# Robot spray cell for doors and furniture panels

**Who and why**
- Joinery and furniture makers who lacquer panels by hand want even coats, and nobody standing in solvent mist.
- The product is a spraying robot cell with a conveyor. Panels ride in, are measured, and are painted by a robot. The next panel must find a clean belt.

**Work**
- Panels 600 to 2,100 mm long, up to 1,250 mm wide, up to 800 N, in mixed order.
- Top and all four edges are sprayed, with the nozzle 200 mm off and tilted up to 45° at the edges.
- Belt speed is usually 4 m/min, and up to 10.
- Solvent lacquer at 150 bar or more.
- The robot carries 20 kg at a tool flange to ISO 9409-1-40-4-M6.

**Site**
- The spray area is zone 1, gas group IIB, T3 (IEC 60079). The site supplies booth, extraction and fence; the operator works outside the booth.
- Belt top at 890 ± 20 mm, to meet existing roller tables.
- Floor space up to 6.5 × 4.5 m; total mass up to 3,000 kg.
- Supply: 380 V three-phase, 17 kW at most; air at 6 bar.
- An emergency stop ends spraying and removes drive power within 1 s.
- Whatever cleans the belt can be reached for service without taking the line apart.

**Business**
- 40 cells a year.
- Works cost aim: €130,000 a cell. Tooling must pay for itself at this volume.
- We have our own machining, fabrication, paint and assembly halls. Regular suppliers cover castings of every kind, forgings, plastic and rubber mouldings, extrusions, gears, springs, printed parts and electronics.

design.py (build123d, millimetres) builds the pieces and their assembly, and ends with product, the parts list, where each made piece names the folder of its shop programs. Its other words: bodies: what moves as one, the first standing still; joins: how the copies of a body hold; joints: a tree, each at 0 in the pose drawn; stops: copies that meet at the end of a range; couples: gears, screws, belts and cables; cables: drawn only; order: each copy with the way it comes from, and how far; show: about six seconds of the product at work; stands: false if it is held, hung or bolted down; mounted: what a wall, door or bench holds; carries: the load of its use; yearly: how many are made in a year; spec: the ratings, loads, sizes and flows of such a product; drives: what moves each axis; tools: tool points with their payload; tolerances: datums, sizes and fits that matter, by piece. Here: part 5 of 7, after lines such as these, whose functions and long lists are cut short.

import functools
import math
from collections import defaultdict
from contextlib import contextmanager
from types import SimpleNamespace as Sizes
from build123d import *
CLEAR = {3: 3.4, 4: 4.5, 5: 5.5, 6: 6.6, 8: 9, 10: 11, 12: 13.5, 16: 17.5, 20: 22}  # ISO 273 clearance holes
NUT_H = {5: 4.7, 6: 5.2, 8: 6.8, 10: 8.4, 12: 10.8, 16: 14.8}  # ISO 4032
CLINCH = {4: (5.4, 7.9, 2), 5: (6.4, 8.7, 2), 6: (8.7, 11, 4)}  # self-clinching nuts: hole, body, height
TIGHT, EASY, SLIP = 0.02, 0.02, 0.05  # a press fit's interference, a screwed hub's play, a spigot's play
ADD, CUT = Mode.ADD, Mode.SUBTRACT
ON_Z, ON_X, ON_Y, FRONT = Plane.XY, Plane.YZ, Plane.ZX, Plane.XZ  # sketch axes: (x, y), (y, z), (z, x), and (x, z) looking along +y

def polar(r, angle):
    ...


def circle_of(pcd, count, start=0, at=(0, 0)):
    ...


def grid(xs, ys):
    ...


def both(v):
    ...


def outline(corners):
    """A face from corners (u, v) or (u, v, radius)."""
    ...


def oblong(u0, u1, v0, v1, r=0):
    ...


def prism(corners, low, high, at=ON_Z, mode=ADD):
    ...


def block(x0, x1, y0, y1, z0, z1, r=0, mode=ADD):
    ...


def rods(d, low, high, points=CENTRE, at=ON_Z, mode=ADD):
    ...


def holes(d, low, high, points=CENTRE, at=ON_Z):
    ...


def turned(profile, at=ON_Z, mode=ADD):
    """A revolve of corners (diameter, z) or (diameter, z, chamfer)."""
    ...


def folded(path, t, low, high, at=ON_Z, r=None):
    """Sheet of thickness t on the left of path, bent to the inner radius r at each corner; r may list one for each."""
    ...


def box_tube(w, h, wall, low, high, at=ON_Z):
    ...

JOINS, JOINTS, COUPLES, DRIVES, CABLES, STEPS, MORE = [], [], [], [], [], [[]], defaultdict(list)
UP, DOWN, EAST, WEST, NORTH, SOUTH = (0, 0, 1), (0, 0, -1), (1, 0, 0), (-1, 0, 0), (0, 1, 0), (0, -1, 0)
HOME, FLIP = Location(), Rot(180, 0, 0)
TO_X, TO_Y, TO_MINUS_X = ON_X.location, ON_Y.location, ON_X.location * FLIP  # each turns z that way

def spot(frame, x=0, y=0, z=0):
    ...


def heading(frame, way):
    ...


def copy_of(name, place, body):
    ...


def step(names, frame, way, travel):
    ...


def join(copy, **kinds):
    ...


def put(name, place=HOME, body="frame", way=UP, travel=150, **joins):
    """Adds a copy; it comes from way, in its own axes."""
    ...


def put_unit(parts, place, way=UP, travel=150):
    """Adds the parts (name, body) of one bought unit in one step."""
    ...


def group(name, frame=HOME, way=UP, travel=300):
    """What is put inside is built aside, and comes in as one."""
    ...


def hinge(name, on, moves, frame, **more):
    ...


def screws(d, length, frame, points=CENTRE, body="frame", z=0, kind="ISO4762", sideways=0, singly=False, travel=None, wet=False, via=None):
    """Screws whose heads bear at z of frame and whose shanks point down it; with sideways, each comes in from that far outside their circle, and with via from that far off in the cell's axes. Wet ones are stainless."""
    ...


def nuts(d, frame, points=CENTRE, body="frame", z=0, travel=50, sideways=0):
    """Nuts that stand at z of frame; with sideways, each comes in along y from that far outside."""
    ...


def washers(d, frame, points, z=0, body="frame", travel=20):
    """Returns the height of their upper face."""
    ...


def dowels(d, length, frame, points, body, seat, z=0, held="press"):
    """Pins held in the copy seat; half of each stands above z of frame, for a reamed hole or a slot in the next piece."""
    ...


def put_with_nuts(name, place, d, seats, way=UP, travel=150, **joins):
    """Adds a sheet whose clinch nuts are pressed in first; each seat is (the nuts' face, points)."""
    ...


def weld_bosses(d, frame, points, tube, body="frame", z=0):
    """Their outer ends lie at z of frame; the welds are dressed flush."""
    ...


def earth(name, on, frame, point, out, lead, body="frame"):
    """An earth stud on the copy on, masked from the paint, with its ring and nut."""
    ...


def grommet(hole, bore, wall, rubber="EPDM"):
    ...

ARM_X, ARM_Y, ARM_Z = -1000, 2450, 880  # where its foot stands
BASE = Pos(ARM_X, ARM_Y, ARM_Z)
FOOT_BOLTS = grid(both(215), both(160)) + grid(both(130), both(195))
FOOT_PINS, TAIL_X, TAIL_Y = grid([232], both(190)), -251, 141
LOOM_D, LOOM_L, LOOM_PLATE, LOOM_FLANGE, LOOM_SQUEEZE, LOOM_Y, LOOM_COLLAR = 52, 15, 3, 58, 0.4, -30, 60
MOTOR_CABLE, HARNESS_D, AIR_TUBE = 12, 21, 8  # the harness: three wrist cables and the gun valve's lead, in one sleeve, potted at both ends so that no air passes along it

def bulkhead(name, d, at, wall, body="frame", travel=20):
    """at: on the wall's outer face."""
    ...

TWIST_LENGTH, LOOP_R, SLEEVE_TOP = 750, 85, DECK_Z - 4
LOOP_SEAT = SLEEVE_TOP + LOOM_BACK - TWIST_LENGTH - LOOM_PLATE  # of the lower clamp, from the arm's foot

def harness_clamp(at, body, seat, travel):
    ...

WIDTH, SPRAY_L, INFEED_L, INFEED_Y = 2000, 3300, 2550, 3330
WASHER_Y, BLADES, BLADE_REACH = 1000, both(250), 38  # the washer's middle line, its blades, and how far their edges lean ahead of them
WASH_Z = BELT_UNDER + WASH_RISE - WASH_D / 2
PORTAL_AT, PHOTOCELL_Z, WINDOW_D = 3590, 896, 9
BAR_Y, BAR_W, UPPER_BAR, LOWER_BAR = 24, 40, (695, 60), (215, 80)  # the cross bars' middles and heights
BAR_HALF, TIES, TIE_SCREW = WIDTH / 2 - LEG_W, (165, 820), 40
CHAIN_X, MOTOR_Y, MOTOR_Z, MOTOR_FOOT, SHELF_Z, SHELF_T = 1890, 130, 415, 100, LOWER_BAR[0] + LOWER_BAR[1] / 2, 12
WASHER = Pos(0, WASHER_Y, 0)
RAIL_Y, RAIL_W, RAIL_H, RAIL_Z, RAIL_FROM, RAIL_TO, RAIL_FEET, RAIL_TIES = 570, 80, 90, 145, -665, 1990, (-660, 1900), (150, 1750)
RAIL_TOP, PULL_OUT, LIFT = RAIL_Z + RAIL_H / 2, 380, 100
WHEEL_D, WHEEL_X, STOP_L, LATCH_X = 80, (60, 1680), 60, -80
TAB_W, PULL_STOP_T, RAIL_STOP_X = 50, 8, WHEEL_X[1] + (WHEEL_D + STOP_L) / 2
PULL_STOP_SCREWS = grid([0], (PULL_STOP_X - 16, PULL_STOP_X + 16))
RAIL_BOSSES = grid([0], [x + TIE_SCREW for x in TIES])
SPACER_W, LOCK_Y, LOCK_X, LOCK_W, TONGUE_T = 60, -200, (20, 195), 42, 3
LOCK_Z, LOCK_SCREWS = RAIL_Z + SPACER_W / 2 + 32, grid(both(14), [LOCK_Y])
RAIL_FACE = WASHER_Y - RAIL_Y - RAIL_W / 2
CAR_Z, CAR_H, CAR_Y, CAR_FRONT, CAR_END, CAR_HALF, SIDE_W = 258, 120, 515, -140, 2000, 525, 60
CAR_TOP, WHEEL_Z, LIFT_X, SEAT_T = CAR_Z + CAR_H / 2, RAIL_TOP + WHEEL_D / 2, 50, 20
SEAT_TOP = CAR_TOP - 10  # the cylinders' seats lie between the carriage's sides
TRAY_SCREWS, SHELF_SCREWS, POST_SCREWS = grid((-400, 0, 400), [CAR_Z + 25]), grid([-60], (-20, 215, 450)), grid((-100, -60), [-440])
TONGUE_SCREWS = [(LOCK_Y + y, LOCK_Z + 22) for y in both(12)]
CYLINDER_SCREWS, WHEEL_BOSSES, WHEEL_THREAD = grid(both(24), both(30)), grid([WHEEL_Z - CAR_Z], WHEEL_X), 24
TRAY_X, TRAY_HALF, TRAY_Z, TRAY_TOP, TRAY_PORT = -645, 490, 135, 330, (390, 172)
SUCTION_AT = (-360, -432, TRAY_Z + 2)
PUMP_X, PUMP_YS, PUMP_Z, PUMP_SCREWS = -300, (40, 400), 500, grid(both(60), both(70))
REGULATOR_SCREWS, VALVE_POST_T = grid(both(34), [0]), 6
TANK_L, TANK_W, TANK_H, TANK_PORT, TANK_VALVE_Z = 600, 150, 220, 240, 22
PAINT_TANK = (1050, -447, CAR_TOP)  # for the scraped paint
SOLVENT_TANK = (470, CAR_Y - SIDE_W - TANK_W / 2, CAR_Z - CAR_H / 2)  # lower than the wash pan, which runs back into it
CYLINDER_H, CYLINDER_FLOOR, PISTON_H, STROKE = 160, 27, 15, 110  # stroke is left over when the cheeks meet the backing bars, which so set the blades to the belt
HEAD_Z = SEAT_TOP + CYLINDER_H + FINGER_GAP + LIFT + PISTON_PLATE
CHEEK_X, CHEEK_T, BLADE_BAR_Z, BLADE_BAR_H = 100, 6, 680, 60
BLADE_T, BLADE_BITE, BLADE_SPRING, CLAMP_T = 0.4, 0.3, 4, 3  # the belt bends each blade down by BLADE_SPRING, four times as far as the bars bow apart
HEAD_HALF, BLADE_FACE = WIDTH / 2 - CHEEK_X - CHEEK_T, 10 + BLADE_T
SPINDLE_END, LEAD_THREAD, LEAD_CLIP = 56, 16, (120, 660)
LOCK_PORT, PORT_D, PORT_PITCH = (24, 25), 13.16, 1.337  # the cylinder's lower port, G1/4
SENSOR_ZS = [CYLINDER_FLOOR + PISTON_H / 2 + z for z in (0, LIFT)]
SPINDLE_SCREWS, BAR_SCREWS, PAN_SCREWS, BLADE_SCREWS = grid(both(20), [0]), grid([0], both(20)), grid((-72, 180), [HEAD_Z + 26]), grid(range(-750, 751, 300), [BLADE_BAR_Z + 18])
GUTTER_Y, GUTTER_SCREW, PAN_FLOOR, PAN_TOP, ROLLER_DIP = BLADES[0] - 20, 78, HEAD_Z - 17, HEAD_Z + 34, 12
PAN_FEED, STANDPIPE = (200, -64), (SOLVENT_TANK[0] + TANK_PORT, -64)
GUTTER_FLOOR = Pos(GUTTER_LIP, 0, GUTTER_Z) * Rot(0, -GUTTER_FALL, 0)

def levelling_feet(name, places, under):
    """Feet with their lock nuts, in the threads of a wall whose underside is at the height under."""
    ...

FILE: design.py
def washer_head():
    body, middle = "washer head", WASHER * Pos(WIDTH / 2, 0, 0)
    ends = [middle * Rot(0, 0, angle) * Pos(-WIDTH / 2, 0, 0) for angle in (0, 180)]
    for end in ends:
        cheek = put("Head cheek", end, body)
        screws(10, 20, end * Pos(LIFT_X, 0, HEAD_Z + CHEEK_T), CYLINDER_SCREWS, body)
        if end is ends[0]:
            earth(body, cheek, end, (CHEEK_X, 110, HEAD_Z + 30), WEST, NORTH, body)
            MORE["stops"].append({"joint": "washer lift", "at": 0, "between": [cheek, "Backing bar-1"]})
    at = WASHER * Pos(0, GUTTER_Y, 0)
    with group("gutter", way=WEST, travel=2200):
        put("Gutter end", at * GUTTER_FLOOR, body, EAST, 20, weld=put("Gutter", at, body))
    screws(6, 8, at * Pos(0, 0, HEAD_Z - 2) * FLIP, grid((LIFT_X, WIDTH - LIFT_X), both(GUTTER_SCREW)), body, wet=True)
    with group("wash pan", travel=200):  # TIG-welded tight
        pan = put("Wash pan", middle, body)
        for s in both(1):
            put("Pan end", middle * Pos(s * (HEAD_HALF - 1), 0, 0), body, (s, 0, 0), 20, weld=pan)
        bulkhead("Hose coupling", 25, WASHER * Pos(*PAN_FEED, PAN_FLOOR) * FLIP, 2, body)
        bulkhead("Standpipe", 25, WASHER * Pos(*STANDPIPE, PAN_FLOOR + 2), 2, body, 40)
    for end, s in zip(ends, (1, -1)):
        screws(6, 8, end * TO_X, [(s * y, z) for y, z in PAN_SCREWS], body, CHEEK_X + CHEEK_T + 2, wet=True)
    for y in BLADES:
        at = middle * Pos(0, y, 0)
        with group(f"blade {y}"):
            put("Blade bar", at, body)
            put("Blade", at, body, SOUTH, 20)
            put("Blade clamp", at, body, SOUTH, 40)
            screws(6, 20, at * FRONT.location, BLADE_SCREWS, body, BLADE_FACE + CLAMP_T, wet=True)
    roller_at = middle * Pos(0, 0, WASH_Z) * TO_X
    parts = put_unit([("Wash roller spindle", body), ("Wash roller", "wash roller")], roller_at, NORTH)
    for end in ends:
        screws(8, 20, end * TO_X * Rot(0, 180, 0), [(u, WASH_Z) for u, _ in SPINDLE_SCREWS] + [(y, BLADE_BAR_Z + v) for y in BLADES for _, v in BAR_SCREWS], body, -CHEEK_X, wet=True)
    outside = ends[0] * Pos(CHEEK_X, 0, 0) * TO_MINUS_X
    put("Flameproof gland", outside * Pos(0, -WASH_Z), body, travel=20)
    put("Lead clip", outside * Pos(LEAD_CLIP[0], -LEAD_CLIP[1]) * Rot(0, 0, 180), body, travel=20)
    screws(5, 8, outside, [(LEAD_CLIP[0], -LEAD_CLIP[1])], body, 1.5, wet=True)
    hinge("wash roller", body, "wash roller", roller_at)
    DRIVES.append({"joint": "wash roller", "by": parts, "rated": 70, "peak": 120, "speed": 280})


def tank(name, place, side, by_wall):
    """Welded tight, and welded to the carriage's side by its floor or by its far wall."""
    at, body = WASHER * Pos(*place), "washer"
    with group(name):
        shell = put("Tank shell", at, body)
        walls = [put("Tank side", at * Pos(0, s * (TANK_W / 2 - 1), 0), body, (0, s, 0), 20, weld=shell) for s in both(1)]
    join(walls[1] if by_wall else shell, weld=side)
    return at, shell


def washer_carriage():
    body = "washer"
    with group("carriage frame"):  # MIG-welded
        front = put("Carriage front", WASHER, body)
        weld_bosses(8, WASHER * TO_X * Rot(0, 180, 0), TRAY_SCREWS, front, body, -CAR_FRONT)
        weld_bosses(8, WASHER, SHELF_SCREWS + POST_SCREWS, front, body, CAR_TOP)
        caps = [put("Carriage cap", WASHER * Pos(CAR_FRONT + CAR_H / 2, s * CAR_HALF, CAR_Z) * Rot(-90 * s, 0, 0), body, travel=20, weld=front) for s in both(1)]
        tab = put("Latch tab", WASHER * Pos(LATCH_X, 0, CAR_Z - CAR_H / 2 + 10), body, NORTH, 20, weld=caps[1])
        sides = [put("Carriage side", WASHER * Pos(0, y, CAR_Z), body, EAST, 20, weld=front) for y in both(CAR_Y - SIDE_W / 2)]
        for side, s in zip(sides, both(1)):
            weld_bosses(16, WASHER * Pos(0, s * CAR_Y, WHEEL_Z) * Rot(-90 * s, 0, 0), grid(WHEEL_X, [0]), side, body)
        for name, y, lead in (("washer", 200, SOUTH), ("washer to head", 250, NORTH)):
            earth(name, front, WASHER, (CAR_FRONT + CAR_H, y, CAR_Z), EAST, lead, body)
        for x in (LIFT_X, WIDTH - LIFT_X):
            put("Cylinder seat", WASHER * Pos(x, 0, SEAT_TOP - SEAT_T), body, weld=sides)
        tanks = [tank("paint tank", PAINT_TANK, sides[0], False), tank("solvent tank", SOLVENT_TANK, sides[1], True)]
    for k, (at, shell) in enumerate(tanks, 1):
        bulkhead("Tank valve", 25, at * Pos(-TANK_L / 2, 0, TANK_VALVE_Z) * TO_X * Rot(0, 180, 0), 2, body)
        with group(f"tank lid {k}", travel=40):
            lid = put("Tank lid", at * Pos(0, 0, TANK_H), body, rests=shell)
            for x in both(TANK_PORT):
                put(grommet(25, 19, 2, "FKM"), at * Pos(x, 0, TANK_H + 2), body, travel=20, press=lid)
    wheels = []
    for x, s in grid(WHEEL_X, both(1)):
        at, name = WASHER * Pos(x, s * CAR_Y, WHEEL_Z) * Rot(-90 * s, 0, 0), f"washer wheel {len(wheels) + 1}"
        stud, wheel = ("Guide stud", "Guide wheel") if s > 0 else ("Wheel stud", "Carriage wheel")
        wheels.append(put_unit([(stud, body), (wheel, name)], at, travel=20)[1])
        hinge(name, body, name, at * Pos(0, 0, 30))
    for x in (LIFT_X, WIDTH - LIFT_X):
        at = WASHER * Pos(x, 0, SEAT_TOP)
        cylinder = put_unit([("Lift cylinder", body), ("Lift piston", "washer head")], at)
        screws(10, 35, at * FLIP, CYLINDER_SCREWS, body, SEAT_T)
        put("Check valve", at * FRONT.location * Pos(*LOCK_PORT, 81) * Rot(0, 0, 90), body, travel=20)
        for z in SENSOR_ZS:
            put("Cylinder switch", at * TO_X * Pos(-25, z, 39), body, travel=20)
        screws(4, 12, at * TO_X, grid([-25], SENSOR_ZS), body, 39 + 7)
    put("Lock tongue", WASHER, body, EAST, 20)
    screws(5, 10, WASHER * TO_X, TONGUE_SCREWS, body, CAR_FRONT + CAR_H + TONGUE_T)
    JOINTS.append(dict(name="washer lift", type="slide", on=body, moves="washer head", at=spot(at, z=CYLINDER_H), axis=list(UP), range=[-LIFT, 0]))
    MORE["stops"].append({"joint": "washer lift", "at": -LIFT, "between": cylinder})
    DRIVES.append({"joint": "washer lift", "by": cylinder, "rated": 3700, "peak": 3700, "speed": 100})
    washer_head()
    with group("drip tray", way=WEST):  # TIG-welded tight
        tray = put("Drip tray", WASHER, body)
        for s in both(1):
            put("Tray side", WASHER * Pos(0, s * (TRAY_HALF - 1), 0), body, (0, s, 0), 20, weld=tray)
        put("Suction foot", WASHER * Pos(*SUCTION_AT), body, weld=tray)
        bulkhead("Hose coupling", 25, WASHER * Pos(CAR_FRONT - 2, *TRAY_PORT) * TO_MINUS_X, 2, body)
    screws(8, 12, WASHER * TO_X * Rot(0, 180, 0), TRAY_SCREWS, body, 2 - CAR_FRONT, wet=True)
    put("Pump shelf", WASHER, body, travel=50)
    screws(8, 16, WASHER, SHELF_SCREWS, body, CAR_TOP + 4)
    for y in PUMP_YS:
        at = WASHER * Pos(PUMP_X, y, PUMP_Z)
        put("Diaphragm pump", at, body)
        screws(8, 20, at, PUMP_SCREWS, body, 8, "ISO4017", singly=True)
        nuts(8, at * FLIP, PUMP_SCREWS, body, 4)
    put("Valve post", WASHER, body, SOUTH)
    screws(8, 16, WASHER, POST_SCREWS, body, CAR_TOP + VALVE_POST_T)
    for name, z, ears in (("Air regulator", 440, 4), ("Washer valves", 570, 6)):
        at = WASHER * Pos(-80, -520, z) * FRONT.location
        put(name, at, body, travel=30)
        screws(6, ears + VALVE_POST_T, at, REGULATOR_SCREWS, body, ears)
    return wheels, tab


def washer():
    far_rail = WASHER * Pos(0, RAIL_Y, RAIL_Z)
    with group("washer rails"):  # MIG-welded
        rails = [put("Rail", WASHER * Pos(0, -RAIL_Y, RAIL_Z))]
        spacers = [put("Rail spacer", WASHER * Pos(x, 0, RAIL_Z), way=NORTH, travel=20, weld=rails[0]) for x in RAIL_TIES]
        rails.append(put("Rail", far_rail, way=NORTH, travel=20, weld=spacers))
        weld_bosses(8, WASHER * Pos(0, -RAIL_Y - RAIL_W / 2, RAIL_Z) * TO_Y * FLIP, [(u, -v) for u, v in RAIL_BOSSES], rails[0])
        weld_bosses(8, far_rail * TO_Y, PULL_STOP_SCREWS, rails[1], z=RAIL_W / 2)
        stops = [put("Rail stop", WASHER * Pos(RAIL_STOP_X, y, RAIL_TOP), travel=20, weld=rails[y > 0]) for y in both(RAIL_Y)]
        levelling_feet("rail", [WASHER * Pos(x, y) for x, y in grid(RAIL_FEET, both(RAIL_Y))], RAIL_Z - RAIL_H / 2)
    with group("washer carriage", travel=700):
        wheels, tab = washer_carriage()
    put("Carriage lock", WASHER, way=EAST, travel=60)
    screws(5, 50, WASHER * Pos(RAIL_TIES[0], 0), LOCK_SCREWS, z=RAIL_Z + SPACER_W / 2 + LOCK_W)
    pull_stop = put("Pull stop", far_rail, way=NORTH, travel=30)
    screws(8, 20, far_rail * TO_Y, PULL_STOP_SCREWS, z=RAIL_W / 2 + PULL_STOP_T)
    pin_at = WASHER * Pos(LATCH_X, RAIL_Y, CAR_Z - CAR_H / 2 + 20)
    put("Latch pin", pin_at, "latch", travel=50)
    JOINTS.append(dict(name="washer", type="slide", on="frame", moves="washer", at=spot(WASHER, WHEEL_X[0], -RAIL_Y, RAIL_TOP), axis=list(WEST), range=[0, PULL_OUT], lifts_off=True, after={"washer lift": -LIFT, "latch": 50}))
    JOINTS.append(dict(name="latch", type="slide", on="washer", moves="latch", at=spot(pin_at), axis=list(UP), range=[0, 50], loose=True))
    COUPLES.extend({"follows": f"washer wheel {k + 1}", "drive": "washer", "between": [wheel, rails[k % 2]], "friction": True} for k, wheel in enumerate(wheels))
    MORE["stops"] += [{"joint": "washer", "at": PULL_OUT, "between": [tab, pull_stop]}, {"joint": "washer", "at": 0, "between": [wheels[2], stops[0]]}]


def rail_ties():
    for x in TIES:
        at = Pos(x, 0, SHELF_Z)
        put("Tie bracket", at, travel=30)
        STEPS[-1].append({"put": [copy_of("Rail tie", at * Pos(TIE_SCREW, 0, 0), "frame")], "path": [[0, 0, 210], [0, -600, 0]]})
        screws(8, 16, at, [(-TIE_SCREW, BAR_Y)], z=4, travel=90)
        screws(8, 20, at, [(TIE_SCREW, BAR_Y)], z=10, travel=90)
        screws(8, 16, Pos(x + TIE_SCREW, RAIL_FACE - 6, RAIL_Z) * FRONT.location)


# ================================================================ scanning portal: origin on the floor, in its middle
PORTAL = Pos(WIDTH / 2, PORTAL_AT, 0)
PORTAL_X, POST_W, PORTAL_Y, POST_TOP, SOFFIT_Z, PORTAL_TOP, PORTAL_R, PORTAL_T, FOOT_PLATE = 1140, 90, 190, 1590, 1720, 1880, 43, 3, 10
PORTAL_IN, KNEE = PORTAL_X - POST_W, SOFFIT_Z - POST_TOP
SCANNERS, SCANNER_SCREWS, POST_WAY = both(420), grid(both(135), both(25)), 80


def make_post():
    with BuildPart() as p:
        folded([(-PORTAL_IN, PORTAL_Y), (-PORTAL_X, PORTAL_Y), (-PORTAL_X, -PORTAL_Y), (-PORTAL_IN, -PORTAL_Y)], PORTAL_T, FOOT_PLATE, POST_TOP)
        holes(35, -PORTAL_X, PORTAL_T - PORTAL_X, [(0, POST_WAY)], ON_X)  # the cables' way in
    return p.part


def make_post_plate():
    with BuildPart() as p:
        block(-PORTAL_IN - 2 * PORTAL_T, -PORTAL_IN - PORTAL_T, PORTAL_T - PORTAL_Y, PORTAL_Y - PORTAL_T, FOOT_PLATE, POST_TOP)
        holes(18, -PORTAL_X, -PORTAL_IN, [(0, PHOTOCELL_Z)], ON_X)
    return p.part


def make_post_foot():
    with BuildPart() as p:
        block(-PORTAL_X - 30, 15 - PORTAL_IN, -PORTAL_Y - 50, PORTAL_Y + 50, 0, FOOT_PLATE, 10)
        holes(CLEAR[16], 0, FOOT_PLATE, grid([POST_W / 2 - PORTAL_X], both(PORTAL_Y + 28)))  # for floor anchors
    return p.part


def make_portal_face():
    half = [(PORTAL_IN - KNEE, SOFFIT_Z), (PORTAL_IN, POST_TOP), (PORTAL_X, POST_TOP), (PORTAL_X, PORTAL_TOP, PORTAL_R)]
    with BuildPart() as p:
        prism(half + [(-x, *rest) for x, *rest in half[::-1]], PORTAL_Y - PORTAL_T, PORTAL_Y, FRONT)
    return p.part


def make_portal_roof():
    with BuildPart() as p:
        folded([(PORTAL_X, POST_TOP), (PORTAL_X, PORTAL_TOP), (-PORTAL_X, PORTAL_TOP), (-PORTAL_X, POST_TOP)], PORTAL_T, PORTAL_T - PORTAL_Y, PORTAL_Y - PORTAL_T, FRONT, PORTAL_R - PORTAL_T)
    return p.part


def make_portal_soffit():
    with BuildPart() as p:
        folded([(-PORTAL_IN, POST_TOP), (KNEE - PORTAL_IN, SOFFIT_Z), (PORTAL_IN - KNEE, SOFFIT_Z), (PORTAL_IN, POST_TOP)], PORTAL_T, PORTAL_T - PORTAL_Y, PORTAL_Y - PORTAL_T, FRONT)
        for x in SCANNERS:
            block(x - 122, x + 122, -32, 32, SOFFIT_Z, SOFFIT_Z + PORTAL_T, 6, CUT)
            holes(CLINCH[5][0], SOFFIT_Z, SOFFIT_Z + PORTAL_T, [(x + u, v) for u, v in SCANNER_SCREWS])
    return p.part


def make_scanner():
    with BuildPart() as p:
        block(-145, 145, -38, 38, -4, 0, 6)
        block(-120, 120, -30, 30, 0, 90, 6)
        holes(34, -4, -2, grid(both(85), [0]))  # the laser's and the camera's windows
        holes(CLEAR[5], -4, 0, SCANNER_SCREWS)
    return p.part


def make_photocell():
    with BuildPart() as p:
        turned([(0, -45), (18, -45), (18, 0), (24, 0), (24, 6, 1), (0, 6)])
    return p.part


def portal():
    sides, posts = [PORTAL * Rot(0, 0, angle) for angle in (0, 180)], []
    with group("portal", travel=1100):
        with group("portal head"):  # MIG-welded and dressed
            faces = [put("Portal face", sides[0])]
            skins = [put("Portal roof", PORTAL, way=NORTH, travel=20, weld=faces[0]),
                     put_with_nuts("Portal soffit", PORTAL, 5, [(Pos(x, 0, SOFFIT_Z + PORTAL_T), SCANNER_SCREWS) for x in SCANNERS], NORTH, 20, weld=faces[0])]
            faces.append(put("Portal face", sides[1], way=SOUTH, travel=20, weld=skins))
        for k, side in enumerate(sides, 1):
            with group(f"post {k}", way=DOWN, travel=20):
                post = put("Post", side)
                put("Post plate", side, way=EAST, travel=20, weld=post)
                foot = put("Post foot", side, way=DOWN, travel=20, weld=post)
                if k == 1:
                    earth("portal", foot, side, (-PORTAL_X, PORTAL_Y + 28, FOOT_PLATE), UP, NORTH)
            posts.append(post)
            join(post, weld=faces + skins[:1])
        for side, post in zip(sides, posts):
            put(grommet(35, 28, PORTAL_T), side * Pos(-PORTAL_X, 0, POST_WAY) * TO_MINUS_X, travel=20, press=post)
            put("Photocell", side * Pos(-PORTAL_IN - PORTAL_T, 0, PHOTOCELL_Z) * TO_X, travel=50)
        for x in SCANNERS:
            put("Scanner", PORTAL * Pos(x, 0, SOFFIT_Z), way=DOWN, travel=100)
            screws(5, 10, PORTAL * Pos(x, 0, SOFFIT_Z) * FLIP, SCANNER_SCREWS, z=4)


# ================================================================ pedestal
FLOOR_X, FLOOR_Y, FLOOR_TUBE, FLOOR_Z = (-1720, -100), (1750, 3100), 100, 80
FLOOR_MID, FLOOR_TOP = Pos(sum(FLOOR_X) / 2, sum(FLOOR_Y) / 2, FLOOR_Z), FLOOR_Z + FLOOR_TUBE / 2
FLOOR_HALF = ((FLOOR_X[1] - FLOOR_X[0]) / 2, (FLOOR_Y[1] - FLOOR_Y[0]) / 2)
BEARERS, PLATE_THICK, TOP_PLATE, COLUMN, COLUMNS, LUG_L, LUG_H = both(250), 20, 25, 160, grid(both(165), both(145)), 80, 60
COLUMN_FOOT, COLUMN_TOP, REGULATOR_Z, DUMP_Z = FLOOR_TOP + PLATE_THICK, ARM_Z - TOP_PLATE + 1, 660, 490
LUG_Z, JACK_AT, ANCHOR_AT, PAD_T = FLOOR_Z + 5 - FLOOR_TUBE / 2, [(LUG_L - 26, 0)], [(20, 0)], 10


def make_floor_side():
    with BuildPart() as p:
        box_tube(FLOOR_TUBE, FLOOR_TUBE, 5, 3 - FLOOR_HALF[1], FLOOR_HALF[1] - 3, ON_Y)
        holes(7, -FLOOR_TUBE / 2, 5 - FLOOR_TUBE / 2)  # vent
    return p.part


def make_floor_bar():
    with BuildPart() as p:
        box_tube(FLOOR_TUBE, FLOOR_TUBE, 5, FLOOR_TUBE - FLOOR_HALF[0], FLOOR_HALF[0] - FLOOR_TUBE, ON_X)
        holes(7, -FLOOR_TUBE / 2, 5 - FLOOR_TUBE / 2)  # vent
    return p.part


def make_floor_cap():
    with BuildPart() as p:
        block(2 - FLOOR_TUBE / 2, FLOOR_TUBE / 2 - 2, 2 - FLOOR_TUBE / 2, FLOOR_TUBE / 2 - 2, 0, 3, 8)
    return p.part


def make_floor_lug():
    with BuildPart() as p:
        block(0, LUG_L, -45, 45, 0, LUG_H)
        holes(16, 0, LUG_H, JACK_AT)
        holes(CLEAR[16], 0, LUG_H, ANCHOR_AT)
    return p.part


def make_floor_pad():
    """The jack bolt stands on it, and the anchor passes through it"""
    with BuildPart() as p:
        block(-10, LUG_L + 5, -45, 45, 0, PAD_T, 6)
        holes(CLEAR[16], 0, PAD_T, ANCHOR_AT)
    return p.part


def make_floor_anchor():
    """The 125 that are bonded into the floor aren't drawn"""
    with BuildPart() as p:
        turned([(0, 0), (16, 0), (16, 125, 1.5), (0, 125)])
    return p.part


def make_lug_gusset():
    with BuildPart() as p:
        prism([(0, LUG_H), (32, LUG_H), (32, LUG_H + 3), (3, LUG_H + 30), (0, LUG_H + 30)], -4, 4, FRONT)
    return p.part


def make_pedestal_foot():
    with BuildPart() as p:
        block(-280, 280, *BEARERS, FLOOR_TOP, COLUMN_FOOT, 10)
    return p.part


def make_column():
    """The holes carry a regulator, and the dump valve or the purge controller; turned inward, they are the vents."""
    with BuildPart() as p:
        box_tube(COLUMN, COLUMN, 6, COLUMN_FOOT, COLUMN_TOP)
        holes(6, -COLUMN / 2, 6 - COLUMN / 2, [(u, z) for u, _ in REGULATOR_SCREWS for z in (REGULATOR_Z, DUMP_Z)], ON_X)
    return p.part


TOP_DRAINS = grid(both(50), both(130))  # they drain the arm's base, and hold the plate while it is faced
LOOP_ROOM, STAY_NOSE, STAY_ROOT, STAY_GAP = 50, 42, 160, HARNESS_D + 3  # round the cables' loop, and the plate that holds its clamp


def pedestal_top_blank(top=COLUMN_TOP + TOP_PLATE):
    with BuildPart() as p:
        block(-265, 265, -245, 245, COLUMN_TOP, top, 8)
        block(-2 * LOOP_R - LOOP_ROOM, LOOP_ROOM, *both(LOOP_ROOM), COLUMN_TOP, top, 40, CUT)
    return p.part


def make_pedestal_top():
    """Faced and drilled after welding; two dowels place the arm."""
    with BuildPart() as p:
        add(pedestal_top_blank(ARM_Z))
        holes(20, COLUMN_TOP, ARM_Z, FOOT_BOLTS)
        holes(12 - TIGHT, COLUMN_TOP, ARM_Z, FOOT_PINS)
        holes(7, COLUMN_TOP, ARM_Z, TOP_DRAINS)
    return p.part


def make_harness_stay():
    """Welded between two columns."""
    x, y = (c - COLUMN / 2 for c in COLUMNS[-1])
    half = [(-STAY_NOSE, STAY_NOSE, 15), (STAY_NOSE, STAY_NOSE, 30), (x, y), (STAY_ROOT, y)]
    with BuildPart() as p:
        prism(half + [(u, -v, *r) for u, v, *r in half[::-1]], -LOOM_L, 0)
        holes(LOOM_D, -LOOM_L, 0)
        block(-STAY_NOSE, 0, *both(STAY_GAP / 2), -LOOM_L, 0, mode=CUT)
    return p.part


PURGE_BOX, PURGE_DEEP, PURGE_DROP = 120, 90, 70  # its case, and how far its middle hangs under the screws


def make_purge_controller():
    """Air passes it from side to side."""
    with BuildPart() as p:
        block(-42, 42, -20, 10, 0, 4, 3)
        block(*both(PURGE_BOX / 2), -PURGE_DROP - 50, -PURGE_DROP + 50, 0, PURGE_DEEP, 8)
        block(-35, 35, -PURGE_DROP, -PURGE_DROP + 30, PURGE_DEEP - 1, PURGE_DEEP, mode=CUT)  # display
        holes(CLEAR[6], 0, 4, REGULATOR_SCREWS)
    return p.part


def behind_pedestal(z):
    """On the far face of the rear column: z points out of it, y upward."""
    return Plane(origin=(ARM_X + COLUMNS[1][0], ARM_Y + COLUMNS[1][1] + COLUMN / 2, z), x_dir=WEST, z_dir=NORTH).location


DUMP_PORTS = both(20)  # outlet and inlet, above one another


def make_dump_valve():
    """Without current it shuts the supply and vents all that lies behind it."""
    with BuildPart() as p:
        block(-42, 42, -10, 10, 0, 4, 3)
        block(-25, 25, -40, 40, 4, 56, 6)
        block(-22, 22, -18, 18, 56, 90, 4)  # its two coils
        rods(28, -95, -40, [(30, 0)], ON_Y)  # silencer
        holes(CLEAR[6], 0, 4, REGULATOR_SCREWS)
    return p.part


STAND_AT, STAND_W, STAND_L, STAND_H, POT_D, POT_YS = Pos(-1100, 1985, FLOOR_TOP), 270, 390, 330, 170, both(94)
POT_LID, POT_RETURN, POT_STUD = 16, (56, 0), (-48, 0)


def make_pot_stand():
    with BuildPart() as p:
        folded([(STAND_L / 2, 0), (STAND_L / 2, STAND_H), (-STAND_L / 2, STAND_H), (-STAND_L / 2, 0)], 2, 2 - STAND_W / 2, STAND_W / 2 - 2, ON_X)
        holes(POT_D + 1, STAND_H - 2, STAND_H, grid([0], POT_YS))
    return p.part


def make_pot_stand_side():
    with BuildPart() as p:
        prism([(-STAND_L / 2, 0), (STAND_L / 2, 0), (STAND_L / 2, STAND_H, 4), (-STAND_L / 2, STAND_H, 4)], -1, 1, ON_X)
    return p.part


def make_pot():
    with BuildPart() as p:
        turned([(0, -240), (POT_D, -240, 4), (POT_D, 0), (POT_D + 14, 0), (POT_D + 14, POT_LID, 3), (40, POT_LID), (40, 34, 2), (24, 34), (24, POT_LID - 2), (POT_D - 2, POT_LID - 2), (POT_D - 2, -238), (0, -238)])
        holes(24, POT_LID - 2, POT_LID, [POT_RETURN])
        turned([(0, 0), (16, 0), (16, 1), (6, 1), (6, 10, 0.6), (0, 10)], Plane(origin=(*POT_STUD, POT_LID)))  # its earth stud
    return p.part

def pedestal():
    under, corners = Pos(ARM_X, ARM_Y, 0), grid(both(1), both(1))
    lugs = [FLOOR_MID * Pos(sx * FLOOR_HALF[0], sy * (FLOOR_HALF[1] - 55), LUG_Z - FLOOR_Z) * Rot(0, 0, 90 - 90 * sx) for sx, sy in corners]
    for floor in (lug * Pos(0, 0, -LUG_Z) for lug in lugs):  # the pads are grouted to the floor, and the anchors bonded into it
        MORE["mounted"] += [put("Floor pad", floor, travel=20), put("Floor anchor", floor * Pos(*ANCHOR_AT[0]), travel=20)]
    with group("pedestal"):  # MIG-welded
        sides = [put("Floor side", FLOOR_MID * Pos(FLOOR_TUBE / 2 - FLOOR_HALF[0], 0))]
        rows = [FLOOR_Y[0] + FLOOR_TUBE / 2, *(ARM_Y + y for y in BEARERS), FLOOR_Y[1] - FLOOR_TUBE / 2]
        bars = [put("Floor bar", Pos(sum(FLOOR_X) / 2, y, FLOOR_Z), way=EAST, travel=20, weld=sides[0]) for y in rows]
        sides.append(put("Floor side", FLOOR_MID * Pos(FLOOR_HALF[0] - FLOOR_TUBE / 2, 0), way=EAST, travel=20, weld=bars))
        for (sx, sy), at in zip(corners, lugs):
            side = sides[sx > 0]
            put("Floor cap", FLOOR_MID * Pos(sx * (FLOOR_HALF[0] - FLOOR_TUBE / 2), sy * (FLOOR_HALF[1] - 3)) * Rot(-90 * sy, 0, 0), travel=20, weld=side)
            lug = put("Floor lug", at, way=EAST, travel=20, weld=side)
            for y in both(35):
                put("Lug gusset", at * Pos(0, y), travel=20, weld=lug)
        foot = put("Pedestal foot", under, weld=bars[1:3])
        column = lambda x, y, way=UP: put("Column", under * Pos(x, y) * Rot(0, 0, -90 * (x < 0 < y)), way=way, weld=foot)
        columns = [column(*point) for point in COLUMNS[:-1]]
        stay = put("Harness stay", BASE * Pos(0, 0, LOOP_SEAT), way=NORTH, travel=20, weld=columns[-1])
        columns.append(column(*COLUMNS[-1], NORTH))  # the last column is pushed up to the stay
        join(stay, weld=columns[-1])
        top = put("Pedestal top", under, weld=columns)
        stand = put("Pot stand", STAND_AT, weld=bars[:2])
        for s in both(1):
            put("Pot stand side", STAND_AT * Pos(s * (STAND_W / 2 - 1), 0), way=(s, 0, 0), travel=20, weld=stand)
        earth("pedestal", bars[-1], HOME, (-700, FLOOR_Y[1], FLOOR_Z), NORTH, EAST)
        earth("pedestal to cart", bars[0], HOME, (-1400, FLOOR_Y[0] + FLOOR_TUBE, FLOOR_Z), NORTH, WEST)
        for s in both(1):
            earth(f"stand {s}", stand, STAND_AT, (13 - STAND_W / 2, s * 13, STAND_H), UP, (0, s, 0))
        dowels(12, 40, BASE, FOOT_PINS, "frame", top)
        for k, lug in enumerate(lugs, 1):
            with group(f"jack bolt {k}", travel=130):
                screws(16, 120, lug, JACK_AT, z=120 + PAD_T - LUG_Z, kind="ISO4017")
                nuts(16, lug * FLIP, JACK_AT, z=-LUG_H - NUT_H[16], travel=110)
    for lug in lugs:  # levelled on the jack bolts, locked, then drawn down by the anchors
        nuts(16, lug, ANCHOR_AT, z=washers(16, lug, ANCHOR_AT, LUG_H, travel=40))
    for y, s in zip(POT_YS, both(1)):
        at = STAND_AT * Pos(0, y, STAND_H)
        put("Pot", at, travel=260, rests=stand)
        earth(f"pot {s}", None, at, (*POT_STUD, POT_LID), UP, (0, s, 0))
    for name, z in (("Air regulator", REGULATOR_Z), ("Dump valve", DUMP_Z)):
        at = under * Pos(COLUMNS[0][0] - COLUMN / 2, COLUMNS[0][1], z) * TO_X * Rot(0, 180, 0)
        put(name, at, travel=30)
        screws(6, 10, at, REGULATOR_SCREWS, z=4)
    for name, z in (("Air regulator", REGULATOR_Z), ("Purge controller", DUMP_Z)):
        put(name, behind_pedestal(z), travel=30)
        screws(6, 10, behind_pedestal(z), REGULATOR_SCREWS, z=4)
    harness_clamp(BASE * Pos(0, 0, LOOP_SEAT), "frame", stay, 600)  # it is shut on the cables once the arm stands, with the swivel in the middle of its range


# ================================================================ console: origin on the floor, in its middle; it faces -x
CONSOLE = Pos(-935, 3540, 0)
CABINET_X, CABINET_Y, CABINET_LOW, CABINET_TOP, DECK_T = 255, 270, 70, 1015, 6
DESK_X, DESK_Y, DESK_EDGE, DESK_NOOK, DESK_BROW, DESK_TOP = 225, 240, 1285, (-115, 1315), -45, 1610
PANEL_SCREWS, HATCH_SCREWS = grid(both(CABINET_Y - 15), (130, 540, 950)), grid((20, 180), (1130, 1450))
PANEL_NUTS = [(y, z) for y, z in PANEL_SCREWS if y < 0]
CABINET_FEET, WAY_X, WAYS = grid(both(205), both(220)), 60, {"Arm entry": -120, "Field entry": 0, "Mains entry": 120}
CABLE_WAYS, PIERCED = grid([WAY_X], WAYS.values()), defaultdict(list)  # each entry's holes are listed as its cables are laid
SLOPE = Plane(origin=(DESK_NOOK[0], 0, DESK_NOOK[1]), x_dir=SOUTH, z_dir=(DESK_NOOK[1] - DESK_TOP, 0, DESK_BROW - DESK_NOOK[0]))
LEDGE = Plane(origin=(-DESK_X, 0, DESK_EDGE), x_dir=SOUTH, z_dir=(DESK_EDGE - DESK_NOOK[1], 0, DESK_NOOK[0] + DESK_X))
SCREEN_V, KEYS_V, DESK_BUTTONS, SWITCH_Z = 180, 56, grid((-150, -50, 50, 150), [42]), 1195
SCREEN_SCREWS, KEYS_SCREWS, SWITCH_SCREWS = grid(both(150), both(80)), grid(both(190), [0]), grid(both(36), both(36))
# width, height, depth, grams, rating, and where each unit hangs on the gear plate
GEAR = {"Servo unit": (440, 300, 260, 28000, "robot controller with six servo drives and brake outputs, 380 V, 15 kVA, adjustable limit on its mains draw, safe torque off, separate 220 V control supply", [(0, 780)]),
        "Inverter": (80, 150, 130, 1200, "frequency inverter 0.75 kW 380 V with safe torque off", [(-170, 490), (-70, 490), (30, 490)]),
        "Line computer": (130, 150, 150, 2000, "industrial PC with vision and PLC inputs, 24 V 60 W", [(155, 490)]),
        "Breaker": (72, 90, 75, 550, "four-pole circuit breaker C32 with residual current trip, type B", [(-202, 270)]),
        "Power supply": (90, 125, 115, 1000, "power supply 24 V 10 A, short-circuit proof, with fused outputs", [(-113, 270)]),
        "Contactor": (110, 125, 110, 1100, "safety relay with delayed contacts and twin contactor 32 A, 24 V coils", [(-5, 270)]),
        "Motor breaker": (45, 90, 90, 350, "three-pole motor circuit breaker 6.3 A", [(77, 270), (125, 270), (173, 270)]),
        "Control breaker": (36, 90, 75, 240, "two-pole circuit breaker C6", [(218, 270)])}
GEAR_X, GEAR_T, FAN_Z, FAN_SCREWS, WAY_D, EARTH_Z, EARTH_SCREWS = 200, 3, 860, grid(both(52.5), both(52.5)), 70, 380, grid(both(92), [0])
# The fans blow in through filters and keep the cabinet above the room's pressure; the air leaves low down, through two more
VENT_Z, VENT_W, VENT_H, VENT_ROOM, VENT_SCREWS = 228, 204, 22, 164, grid(both(92), both(92))


def gear_screws(name):
    return grid([0], both(GEAR[name][1] / 2 + 9))


GEAR_NUTS = [(-y, z + v) for name, unit in GEAR.items() for y, z in unit[-1] for _, v in gear_screws(name)] + [(y, EARTH_Z) for y, _ in EARTH_SCREWS]


def make_earth_bar():
    """Its terminal screws aren't drawn"""
    with BuildPart() as p:
        block(-100, 100, -7.5, 7.5, 0, 12)
        holes(CLEAR[6], 0, 12, EARTH_SCREWS)
    return p.part


def make_gear_unit(name):
    """A plain case on two lugs, without terminals, vents or rail clips"""
    w, h, d = GEAR[name][:3]
    with BuildPart() as p:
        block(-w / 2, w / 2, -h / 2, h / 2, 0, d, 4)
        block(-w / 2 + 5, w / 2 - 5, -h / 2 - 18, h / 2 + 18, 0, 3, 3)
        holes(CLEAR[6], 0, 3, gear_screws(name))
    return p.part


def make_cabinet_deck():
    with BuildPart() as p:
        block(-CABINET_X, CABINET_X, -CABINET_Y, CABINET_Y, 0, DECK_T, 4)
        holes(16, 0, DECK_T, CABINET_FEET)
        holes(WAY_D, 0, DECK_T, CABLE_WAYS)
    return p.part


VENT_NUTS = [(x, z + v) for z in (FAN_Z, VENT_Z) for x, v in VENT_SCREWS]


def make_vent_housing():
    """Its louvres are drawn as plain slots, and its gasket is left off"""
    with BuildPart() as p:
        block(*both(VENT_W / 2), *both(VENT_W / 2), 0, VENT_H, 8)
        block(*both(VENT_ROOM / 2), *both(VENT_ROOM / 2), 0, VENT_H - 4, mode=CUT)
        for v in range(-72, 73, 16):
            block(-78, 78, v - 4.5, v + 4.5, VENT_H - 4, VENT_H, mode=CUT)
        holes(CLEAR[4], 0, VENT_H, VENT_SCREWS)
    return p.part


def make_vent_mat():
    with BuildPart() as p:
        block(*both(VENT_ROOM / 2), *both(VENT_ROOM / 2), 4, VENT_H - 4)
    return p.part


def make_toothed_washer():
    """Its teeth aren't drawn"""
    with BuildPart() as p:
        turned([(6.4, 0), (11, 0), (11, 0.7), (6.4, 0.7)])
    return p.part


def make_cabinet_side():
    x = CABINET_X - 2
    with BuildPart() as p:
        folded([(-x, 28 - CABINET_Y), (-x, -CABINET_Y), (x, -CABINET_Y), (x, 28 - CABINET_Y)], 2, CABINET_LOW + DECK_T, CABINET_TOP - DECK_T)
        holes(CLINCH[4][0], -x, x, PANEL_NUTS, ON_X)
        holes(CLINCH[4][0], CABINET_Y - 2, CABINET_Y, VENT_NUTS, FRONT)
        for half, z in [(round(math.sqrt(58 ** 2 - v ** 2)), FAN_Z + v) for v in range(-48, 49, 12)] + grid([78], range(VENT_Z - 72, VENT_Z + 73, 16)):  # the fan's inlet and the outlet
            prism(oblong(-half, half, z - 4, z + 4, 4), CABINET_Y - 2, CABINET_Y, FRONT, CUT)
        holes(CLEAR[5], CABINET_Y - 2, CABINET_Y, [(x, FAN_Z + z) for x, z in FAN_SCREWS], FRONT)
    return p.part


def make_fan():
    """Its blades aren't drawn"""
    with BuildPart() as p:
        block(-60, 60, -60, 60, 0, 25, 6)
        holes(115.6, 0, 25)
        rods(42, 0, 24)
        with Locations((0, 0, 1.5)), PolarLocations(0, 2):
            Box(117, 6, 3, rotation=(0, 0, 20))
        holes(4.3, 0, 25, FAN_SCREWS)
    return p.part


def make_cable_entry(way):
    """It grips each cable in a hole of its size"""
    with BuildPart() as p:
        turned([(0, -3), (WAY_D, -3, 1), (WAY_D, DECK_T), (WAY_D + 10, DECK_T), (WAY_D + 10, DECK_T + 3, 1), (0, DECK_T + 3)])
        for x, y, d in PIERCED[way]:
            holes(d, -3, DECK_T + 3, [(x, y)])
    return p.part


def make_cabinet_panel():
    with BuildPart() as p:
        prism(oblong(4 - CABINET_Y, CABINET_Y - 4, CABINET_LOW + DECK_T + 2, CABINET_TOP - DECK_T - 2, 4), CABINET_X - 2, CABINET_X, ON_X)
        holes(CLEAR[4], CABINET_X - 2, CABINET_X, PANEL_SCREWS, ON_X)
    return p.part


def make_gear_plate():
    with BuildPart() as p:
        block(GEAR_X, GEAR_X + GEAR_T, 2 - CABINET_Y, CABINET_Y - 2, 165, 975)
        holes(CLINCH[6][0], GEAR_X, GEAR_X + GEAR_T, GEAR_NUTS, ON_X)
    return p.part


DESK_PATH = [(DESK_X, DESK_TOP - 60), (DESK_X, DESK_TOP), (DESK_BROW, DESK_TOP), DESK_NOOK, (-DESK_X, DESK_EDGE), (-DESK_X, CABINET_TOP)]
DESK_R, SWITCH_Y = 8, -70
DESK_UNITS = (("Screen", SLOPE.location * Pos(0, SCREEN_V), SCREEN_SCREWS), ("Keyboard", LEDGE.location * Pos(0, KEYS_V), KEYS_SCREWS), ("Main switch", Pos(-DESK_X, SWITCH_Y, SWITCH_Z) * TO_MINUS_X, SWITCH_SCREWS))


def make_desk_shell():
    with BuildPart() as p:
        folded(DESK_PATH, 2, 2 - DESK_Y, DESK_Y - 2, FRONT, DESK_R)
        prism(oblong(-141, 141, SCREEN_V - 81, SCREEN_V + 81, 2), -2, 0, SLOPE, CUT)
        holes(22.4, -2, 0, DESK_BUTTONS, SLOPE)
        holes(14, -2, 0, [(0, KEYS_V)], LEDGE)
        holes(58, -DESK_X, 2 - DESK_X, [(SWITCH_Y, SWITCH_Z)], ON_X)
        for _, at, points in DESK_UNITS:
            holes(CLINCH[4][0], -2, 0, points, Plane(at))
    return p.part


def make_desk_side():
    with BuildPart() as p:
        prism([(DESK_X, CABINET_TOP), *[(*c, DESK_R + 2 * (c != DESK_NOOK)) for c in DESK_PATH[1:-1]], DESK_PATH[-1]], -1, 1, FRONT)
        prism(oblong(32, 168, 1142, 1438, 8), -1, 1, FRONT, CUT)
        holes(CLINCH[4][0], -1, 1, HATCH_SCREWS, FRONT)
    return p.part


def make_desk_back():
    with BuildPart() as p:
        block(DESK_X - 2, DESK_X, 2 - DESK_Y, DESK_Y - 2, CABINET_TOP, DESK_PATH[0][1])
    return p.part


def make_desk_hatch():
    with BuildPart() as p:
        prism(oblong(8, 192, 1118, 1462, 8), -1, 1, FRONT)
        holes(CLEAR[4], -1, 1, HATCH_SCREWS, FRONT)
    return p.part


def make_screen():
    with BuildPart() as p:
        block(-160, 160, -94, 94, 0, 5, 6)
        block(-140, 140, -80, 80, -45, 0, 2)
        block(-134, 134, -76, 76, 4, 5, mode=CUT)
        holes(CLEAR[4], 0, 5, SCREEN_SCREWS)
    return p.part


def make_keyboard():
    with BuildPart() as p:
        block(-200, 200, -42, 42, 0, 5, 5)
        with Locations((0, 0, 6.5)), GridLocations(25, 19, 14, 4):
            Box(20, 15, 3)
        holes(CLEAR[4], 0, 5, KEYS_SCREWS)
    return p.part


def make_main_switch():
    with BuildPart() as p:
        block(-45, 45, -45, 45, 0, 5, 5)
        rods(56, -70, 14)
        block(-7, 7, -30, 30, 14, 34, 4)
        holes(CLEAR[4], 0, 5, SWITCH_SCREWS)
    return p.part


def through_front(name, at, **joins):
    """Adds a piece inside the cabinet; it comes in at the front, and then down its own z."""
    copy = copy_of(name, at, "frame")
    STEPS[-1].append({"put": [copy], "path": [heading(at, (0, 0, 40)), [-600, 0, 0]]})
    join(copy, **joins)


def console():
    with group("console", way=WEST):
        floor = put("Cabinet deck", CONSOLE * Pos(0, 0, CABINET_LOW))  # MIG-welded and dressed
        flanges = [(TO_X * Pos(0, 0, 4 - CABINET_X), PANEL_NUTS), (TO_MINUS_X * Pos(0, 0, 4 - CABINET_X), [(y, -z) for y, z in PANEL_NUTS]),
                   (TO_Y * Pos(0, 0, 2 - CABINET_Y), [(z, x) for x, z in VENT_NUTS])]
        sides = [put_with_nuts("Cabinet side", CONSOLE, 4, flanges, weld=floor)]
        plate = put_with_nuts("Gear plate", CONSOLE, 6, [(TO_X * Pos(0, 0, GEAR_X + GEAR_T), GEAR_NUTS)], weld=sides[0])
        sides.append(put_with_nuts("Cabinet side", CONSOLE * Rot(0, 0, 180), 4, flanges, weld=[floor, plate]))
        roof = put("Cabinet deck", CONSOLE * Pos(0, 0, CABINET_TOP - DECK_T), weld=sides)
        shell = put_with_nuts("Desk shell", CONSOLE, 4, [(at * Pos(0, 0, -2) * FLIP, points) for _, at, points in DESK_UNITS], weld=roof)
        put("Desk back", CONSOLE, way=EAST, travel=20, weld=[shell, roof])
        for s in both(1):
            put_with_nuts("Desk side", CONSOLE * Pos(0, s * (DESK_Y - 1)), 4, [(Rot(90 * s, 0, 0) * Pos(0, 0, 1), [(x, s * z) for x, z in HATCH_SCREWS])], (0, s, 0), 20, weld=[shell, roof])
        levelling_feet("console", [CONSOLE * Pos(x, y) for x, y in CABINET_FEET], CABINET_LOW)
        for name, y in WAYS.items():
            through_front(name, CONSOLE * Pos(WAY_X, y, CABINET_LOW), press=floor)
            through_front(grommet(WAY_D, WAY_D - 6, DECK_T), CONSOLE * Pos(WAY_X, y, CABINET_TOP - DECK_T) * FLIP, press=roof)
        for angle in (0, 180):
            at = CONSOLE * Rot(0, 0, angle) * Pos(0, 2 - CABINET_Y, FAN_Z) * TO_Y
            through_front("Fan", at)
            step([copy_of("Fan screw", at * FLIP * Pos(u, v, 2), "frame") for u, v in FAN_SCREWS], at, DOWN, 12)
            for z in (FAN_Z, VENT_Z):
                at = CONSOLE * Rot(0, 0, angle) * Pos(0, -CABINET_Y, z) * FRONT.location
                put_unit([("Vent housing", "frame"), ("Vent mat", "frame")], at, travel=30)
                screws(4, 30, at, VENT_SCREWS, z=VENT_H, kind="ISO7380")
        at = CONSOLE * Pos(GEAR_X, 0, EARTH_Z) * TO_X * Rot(0, 180, 0)
        put("Earth bar", at, travel=480)
        step([copy_of("Toothed washer", at * Pos(u, v, 12), "frame") for u, v in EARTH_SCREWS], at, UP, 20)
        screws(6, 20, at, EARTH_SCREWS, z=12.7)
        for name, unit in GEAR.items():
            for y, z in unit[-1]:
                at = CONSOLE * Pos(GEAR_X, -y, z) * TO_X * Rot(0, 180, 0)
                put(name, at, travel=480)
                screws(6, 10, at, gear_screws(name), z=3)
        for point, name in zip(DESK_BUTTONS, ("Red button", "Push button", "Red button", "Stop button")):
            bulkhead(name, 22, CONSOLE * SLOPE.location * Pos(*point), 2)
            STEPS[-1][-1] = {"put": STEPS[-1][-1]["put"], "path": [list(SLOPE.z_dir * -170), [0, -600, 0]]}  # through the hatch
        for name, at, points in DESK_UNITS:
            put(name, CONSOLE * at, travel=80)
            screws(4, 10, CONSOLE * at, points, z=5, kind="ISO7380")
        for s in both(1):
            with group(f"desk hatch {s}", way=(0, s, 0), travel=30):
                earth(f"hatch {s}", put("Desk hatch", CONSOLE * Pos(0, s * (DESK_Y + 1))), CONSOLE, (100, s * DESK_Y, 1290), (0, -s, 0), DOWN)
            screws(4, 8, CONSOLE * Rot(-90 * s, 0, 0), [(x, -s * z) for x, z in HATCH_SCREWS], z=DESK_Y + 2, kind="ISO7380")
            at = CONSOLE * Rot(0, 0, 90 + 90 * s)
            with group(f"cabinet panel {s}", at, EAST, 30):
                earth(f"panel {s}", put("Cabinet panel", at), at, (CABINET_X - 2, 150, 130), WEST, SOUTH)
            screws(4, 8, at * TO_X, PANEL_SCREWS, z=CABINET_X, kind="ISO7380")


# ================================================================ pump cart: origin on the floor under the axle
CART = Pos(-1505, 1125, 0)
TYRE_D, TRACK, HUB_L, AXLE_D, AXLE_HALF = 265, 208, 70, 20, 265
CART_D, CART_WALL, CART_R, CART_Y, CART_BACK = 32, 2, 70, 100, -55
CART_SIDE = [(10.6, TYRE_D / 2 - 40), (CART_BACK, 340), (CART_BACK, 750), (-280, 950)]  # (x, z) up to the handle
CART_PATH = [(x, -CART_Y, z) for x, z in CART_SIDE] + [(x, CART_Y, z) for x, z in CART_SIDE[::-1]]
STRUT_D, STRUT_WALL, STRUT_BACK, STRUT_L, STRUT_Y, STRUT_SPLAY, STRUT_DROP = 28, 2.5, -30, 465, 136, 9, 14
STRUT_WAY = Vector(heading(Rot(0, STRUT_DROP, 0) * Rot(0, 0, STRUT_SPLAY), EAST))
PUMP_AT, PUMP_SEAT, FILTER_AT, AIR_BORE = 405, 700, 240, 160
CART_PLATE_X, CART_PLATE_T, CART_REGULATOR_Z, INLET_Z, OUTLET_X, OUTLET_Z = CART_BACK + CART_D / 2, 6, 520, 95, 70, 490
G_QUARTER, G_HALF = (13.16, 1.337), (20.96, 1.814)  # ISO 228: diameter, pitch
FILTER_OUTLET, SAFETY_AT, SELECTOR_NECK = Plane(origin=(0, 0, OUTLET_Z), z_dir=(*polar(1, 140), 0)), (-150, 41), 27
PUMP_BOLTS, FILTER_BOLTS = [(PUMP_AT + u, v) for u, v in grid(both(40), both(100))], grid([FILTER_AT], both(22))


def make_cart_frame():
    with BuildPart() as p:
        with BuildLine() as centre:
            FilletPolyline(*CART_PATH, radius=CART_R)
        with BuildSketch(Plane(origin=CART_PATH[0], z_dir=Vector(CART_PATH[1]) - Vector(CART_PATH[0]))):
            Circle(CART_D / 2)
            Circle(CART_D / 2 - CART_WALL, mode=CUT)
        sweep(path=centre.wire())
        holes(AXLE_D, -200, 200, [(TYRE_D / 2, 0)], ON_Y)
    return p.part


def make_axle():
    with BuildPart() as p:
        rods(AXLE_D, -AXLE_HALF, AXLE_HALF, at=ON_Y)
    return p.part


def make_cart_leg():
    """x runs along it, from the axle."""
    with BuildPart() as p:
        rods(STRUT_D, STRUT_BACK, STRUT_L, at=ON_X)
        holes(STRUT_D - 2 * STRUT_WALL, STRUT_BACK, STRUT_L, at=ON_X)
        holes(AXLE_D, -30, 30, at=Plane(Rot(0, 0, -STRUT_SPLAY) * TO_Y))
    return p.part


def make_leg_ferrule():
    """Origin at the leg's end; its sole lies flat on the floor."""
    along = Plane(origin=(0, 0, 0), x_dir=NORTH, z_dir=(math.hypot(STRUT_WAY.X, STRUT_WAY.Y), 0, STRUT_WAY.Z))
    with BuildPart() as p:
        turned([(0, -35), (34, -35), (34, 6, 3), (0, 6)], along)
        block(-28, 2, -11, 11, -TYRE_D / 2 - STRUT_L * STRUT_WAY.Z, -5, 4)
        holes(STRUT_D - 0.6, -36, 0, at=along)
    return p.part


def make_tube_plug(d, wall):
    """The ribs that hold it aren't drawn"""
    with BuildPart() as p:
        turned([(0, -12), (d - 2 * wall + TIGHT, -12, 1), (d - 2 * wall + TIGHT, 0), (d, 0), (d, 3, 1.5), (0, 3)])
    return p.part


def make_cart_plate():
    with BuildPart() as p:
        block(CART_PLATE_X, CART_PLATE_X + CART_PLATE_T, -CART_Y - 8, CART_Y + 8, 410, 590)
        holes(6, CART_PLATE_X, CART_PLATE_X + CART_PLATE_T, [(u, CART_REGULATOR_Z) for u, _ in REGULATOR_SCREWS], ON_X)
    return p.part


def make_pump_bracket():
    half = [(CART_BACK, CART_Y + 24), (CART_BACK + 50, CART_Y + 24, 20), (100, 60, 60), (270, 60, 60), (PUMP_AT - 65, 118, 20), (PUMP_AT + 60, 118, 10), (PUMP_AT + 60, 80, 5), (PUMP_AT - 82, 80, 60)]
    with BuildPart() as p:
        prism(half + [(x, -y, *r) for x, y, *r in half[::-1]], PUMP_SEAT - 10, PUMP_SEAT)
        holes(CART_D + 0.2, PUMP_SEAT - 10, PUMP_SEAT, grid([CART_BACK], both(CART_Y)))
        holes(CLEAR[10], PUMP_SEAT - 10, PUMP_SEAT, PUMP_BOLTS + FILTER_BOLTS)
    return p.part


def make_tyre():
    with BuildPart() as p:
        revolve(Plane.XZ * outline(oblong(72, TYRE_D / 2, -33, 33, 26)), Axis.Z)
    return p.part


def make_wheel_rim():
    with BuildPart() as p:
        half = [(AXLE_D + 0.2, HUB_L / 2), (42, HUB_L / 2), (42, 4), (132, 4), (132, 22), (144, 22)]
        turned(half + [(d, -z) for d, z in half[::-1]])
        holes(24, -4, 4, circle_of(88, 4, 20))
    return p.part


def make_collar():
    with BuildPart() as p:
        turned([(AXLE_D, 0, 0.5), (32, 0, 0.5), (32, 14, 0.5), (AXLE_D, 14, 0.5)])
        holes(6, 0, 16, [(0, 7)], ON_X)
    return p.part


def make_paint_pump():
    """The air motor's two heads with their tie bolts, lifting eye and muffler; below them, on three rods, the fluid end."""
    with BuildPart() as p:
        turned([(0, PUMP_SEAT), (240, PUMP_SEAT, 2), (240, PUMP_SEAT + 35, 4), (AIR_BORE, PUMP_SEAT + 35), (AIR_BORE, PUMP_SEAT + 45), (0, PUMP_SEAT + 45)])
        turned([(0, 840), (AIR_BORE, 840), (AIR_BORE, 850), (250, 850, 3), (250, 878, 6), (120, 892), (0, 892)])
        rods(14, PUMP_SEAT, 860, circle_of(212, 6))
        with Locations(Pos(0, 0, 916) * Rot(90, 0, 45)):
            Torus(22, 5)
        turned([(0, 100), (30, 100), (30, 135), (76, 135, 4), (76, 250, 6), (0, 250)], Plane(origin=(-122, 50, 790), x_dir=UP, z_dir=SOUTH))
        block(-136, -104, -58, -44, 770, 860)
        rods(18, 250, PUMP_SEAT, circle_of(124, 3, 60))
        rods(150, 238, 256)
        turned([(0, INLET_Z), (44, INLET_Z), (44, 125), (66, 125, 3), (66, 238), (56, 238), (56, 470), (70, 470, 3), (70, 520, 3), (34, 520), (34, PUMP_SEAT), (0, PUMP_SEAT)])
        turned([(0, 72), (46, 72, 3), (46, 238), (0, 238)], Plane(origin=(52, -30, 0)))
        rods(22, 0, OUTLET_X, [(0, OUTLET_Z)], ON_X)
        holes(G_QUARTER[0], OUTLET_X - 16, OUTLET_X, [(0, OUTLET_Z)], ON_X)
        rods(22, 0, 50, at=FILTER_OUTLET)
        holes(G_HALF[0], INLET_Z, INLET_Z + 24)
        holes(10, PUMP_SEAT, PUMP_SEAT + 22, [(x - PUMP_AT, y) for x, y in PUMP_BOLTS])
    return p.part


def make_air_cylinder():
    """With its changeover valve."""
    with BuildPart() as p:
        rods(184, PUMP_SEAT + 35, 850)
        block(-175, -85, 12, 70, 750, 840, 8)
        holes(AIR_BORE, PUMP_SEAT + 35, 850)
        holes(G_QUARTER[0], 826, 840, [SAFETY_AT])
    return p.part


def make_safety_valve():
    """It keeps the paint under 195 bar, whatever the regulator is set to"""
    with BuildPart() as p:
        prism(circle_of(19.6, 6), 0, 8)
        turned([(0, -10), (G_QUARTER[0], -10), (G_QUARTER[0], 0), (16, 0), (16, 36, 1), (0, 36)])
        holes(5, -8, 8, [(0, 18)], ON_X)
    return p.part


def make_return_valve():
    """Air on its piston holds it shut; without air a spring opens it and lets the pressure off. The knob on top vents it by hand, to prime"""
    with BuildPart() as p:
        rods(G_QUARTER[0], -13, 0)
        block(-13, 13, -16, 16, 0, 62, 3)
        rods(24, 16, 22, [(31, 0)], ON_Y)
        rods(60, 22, 66, [(31, 0)], ON_Y)
        rods(14, 66, 76, [(31, 0)], ON_Y)
        rods(12, 0, 44, [(43, 31)], ON_X)  # its air port
    return p.part


def make_selector_valve():
    """It lets one pot or the other to the pump; on its long neck it swings clear of the pump as it is screwed in. Its lever is drawn fast"""
    with BuildPart() as p:
        rods(G_HALF[0], -21, 0)
        rods(27, 0, SELECTOR_NECK)
        block(-20, 20, -50, 20, SELECTOR_NECK, SELECTOR_NECK + 45, 5)
        rods(12, 20, 32, [(SELECTOR_NECK + 22, 0)], ON_Y)
        block(-70, 8, 32, 36, SELECTOR_NECK + 16, SELECTOR_NECK + 28)
    return p.part


def make_paint_filter():
    with BuildPart() as p:
        turned([(0, 190), (24, 190), (24, 220), (72, 220, 5), (72, PUMP_SEAT - 10, 2), (0, PUMP_SEAT - 10)])
        holes(10, PUMP_SEAT - 32, PUMP_SEAT - 10, grid([0], both(22)))
    return p.part


def collar(at):
    put("Collar", at, travel=130)
    screws(6, 8, at * Pos(0, 0, 7) * TO_X, z=AXLE_D / 2 + 8, kind="ISO4026")
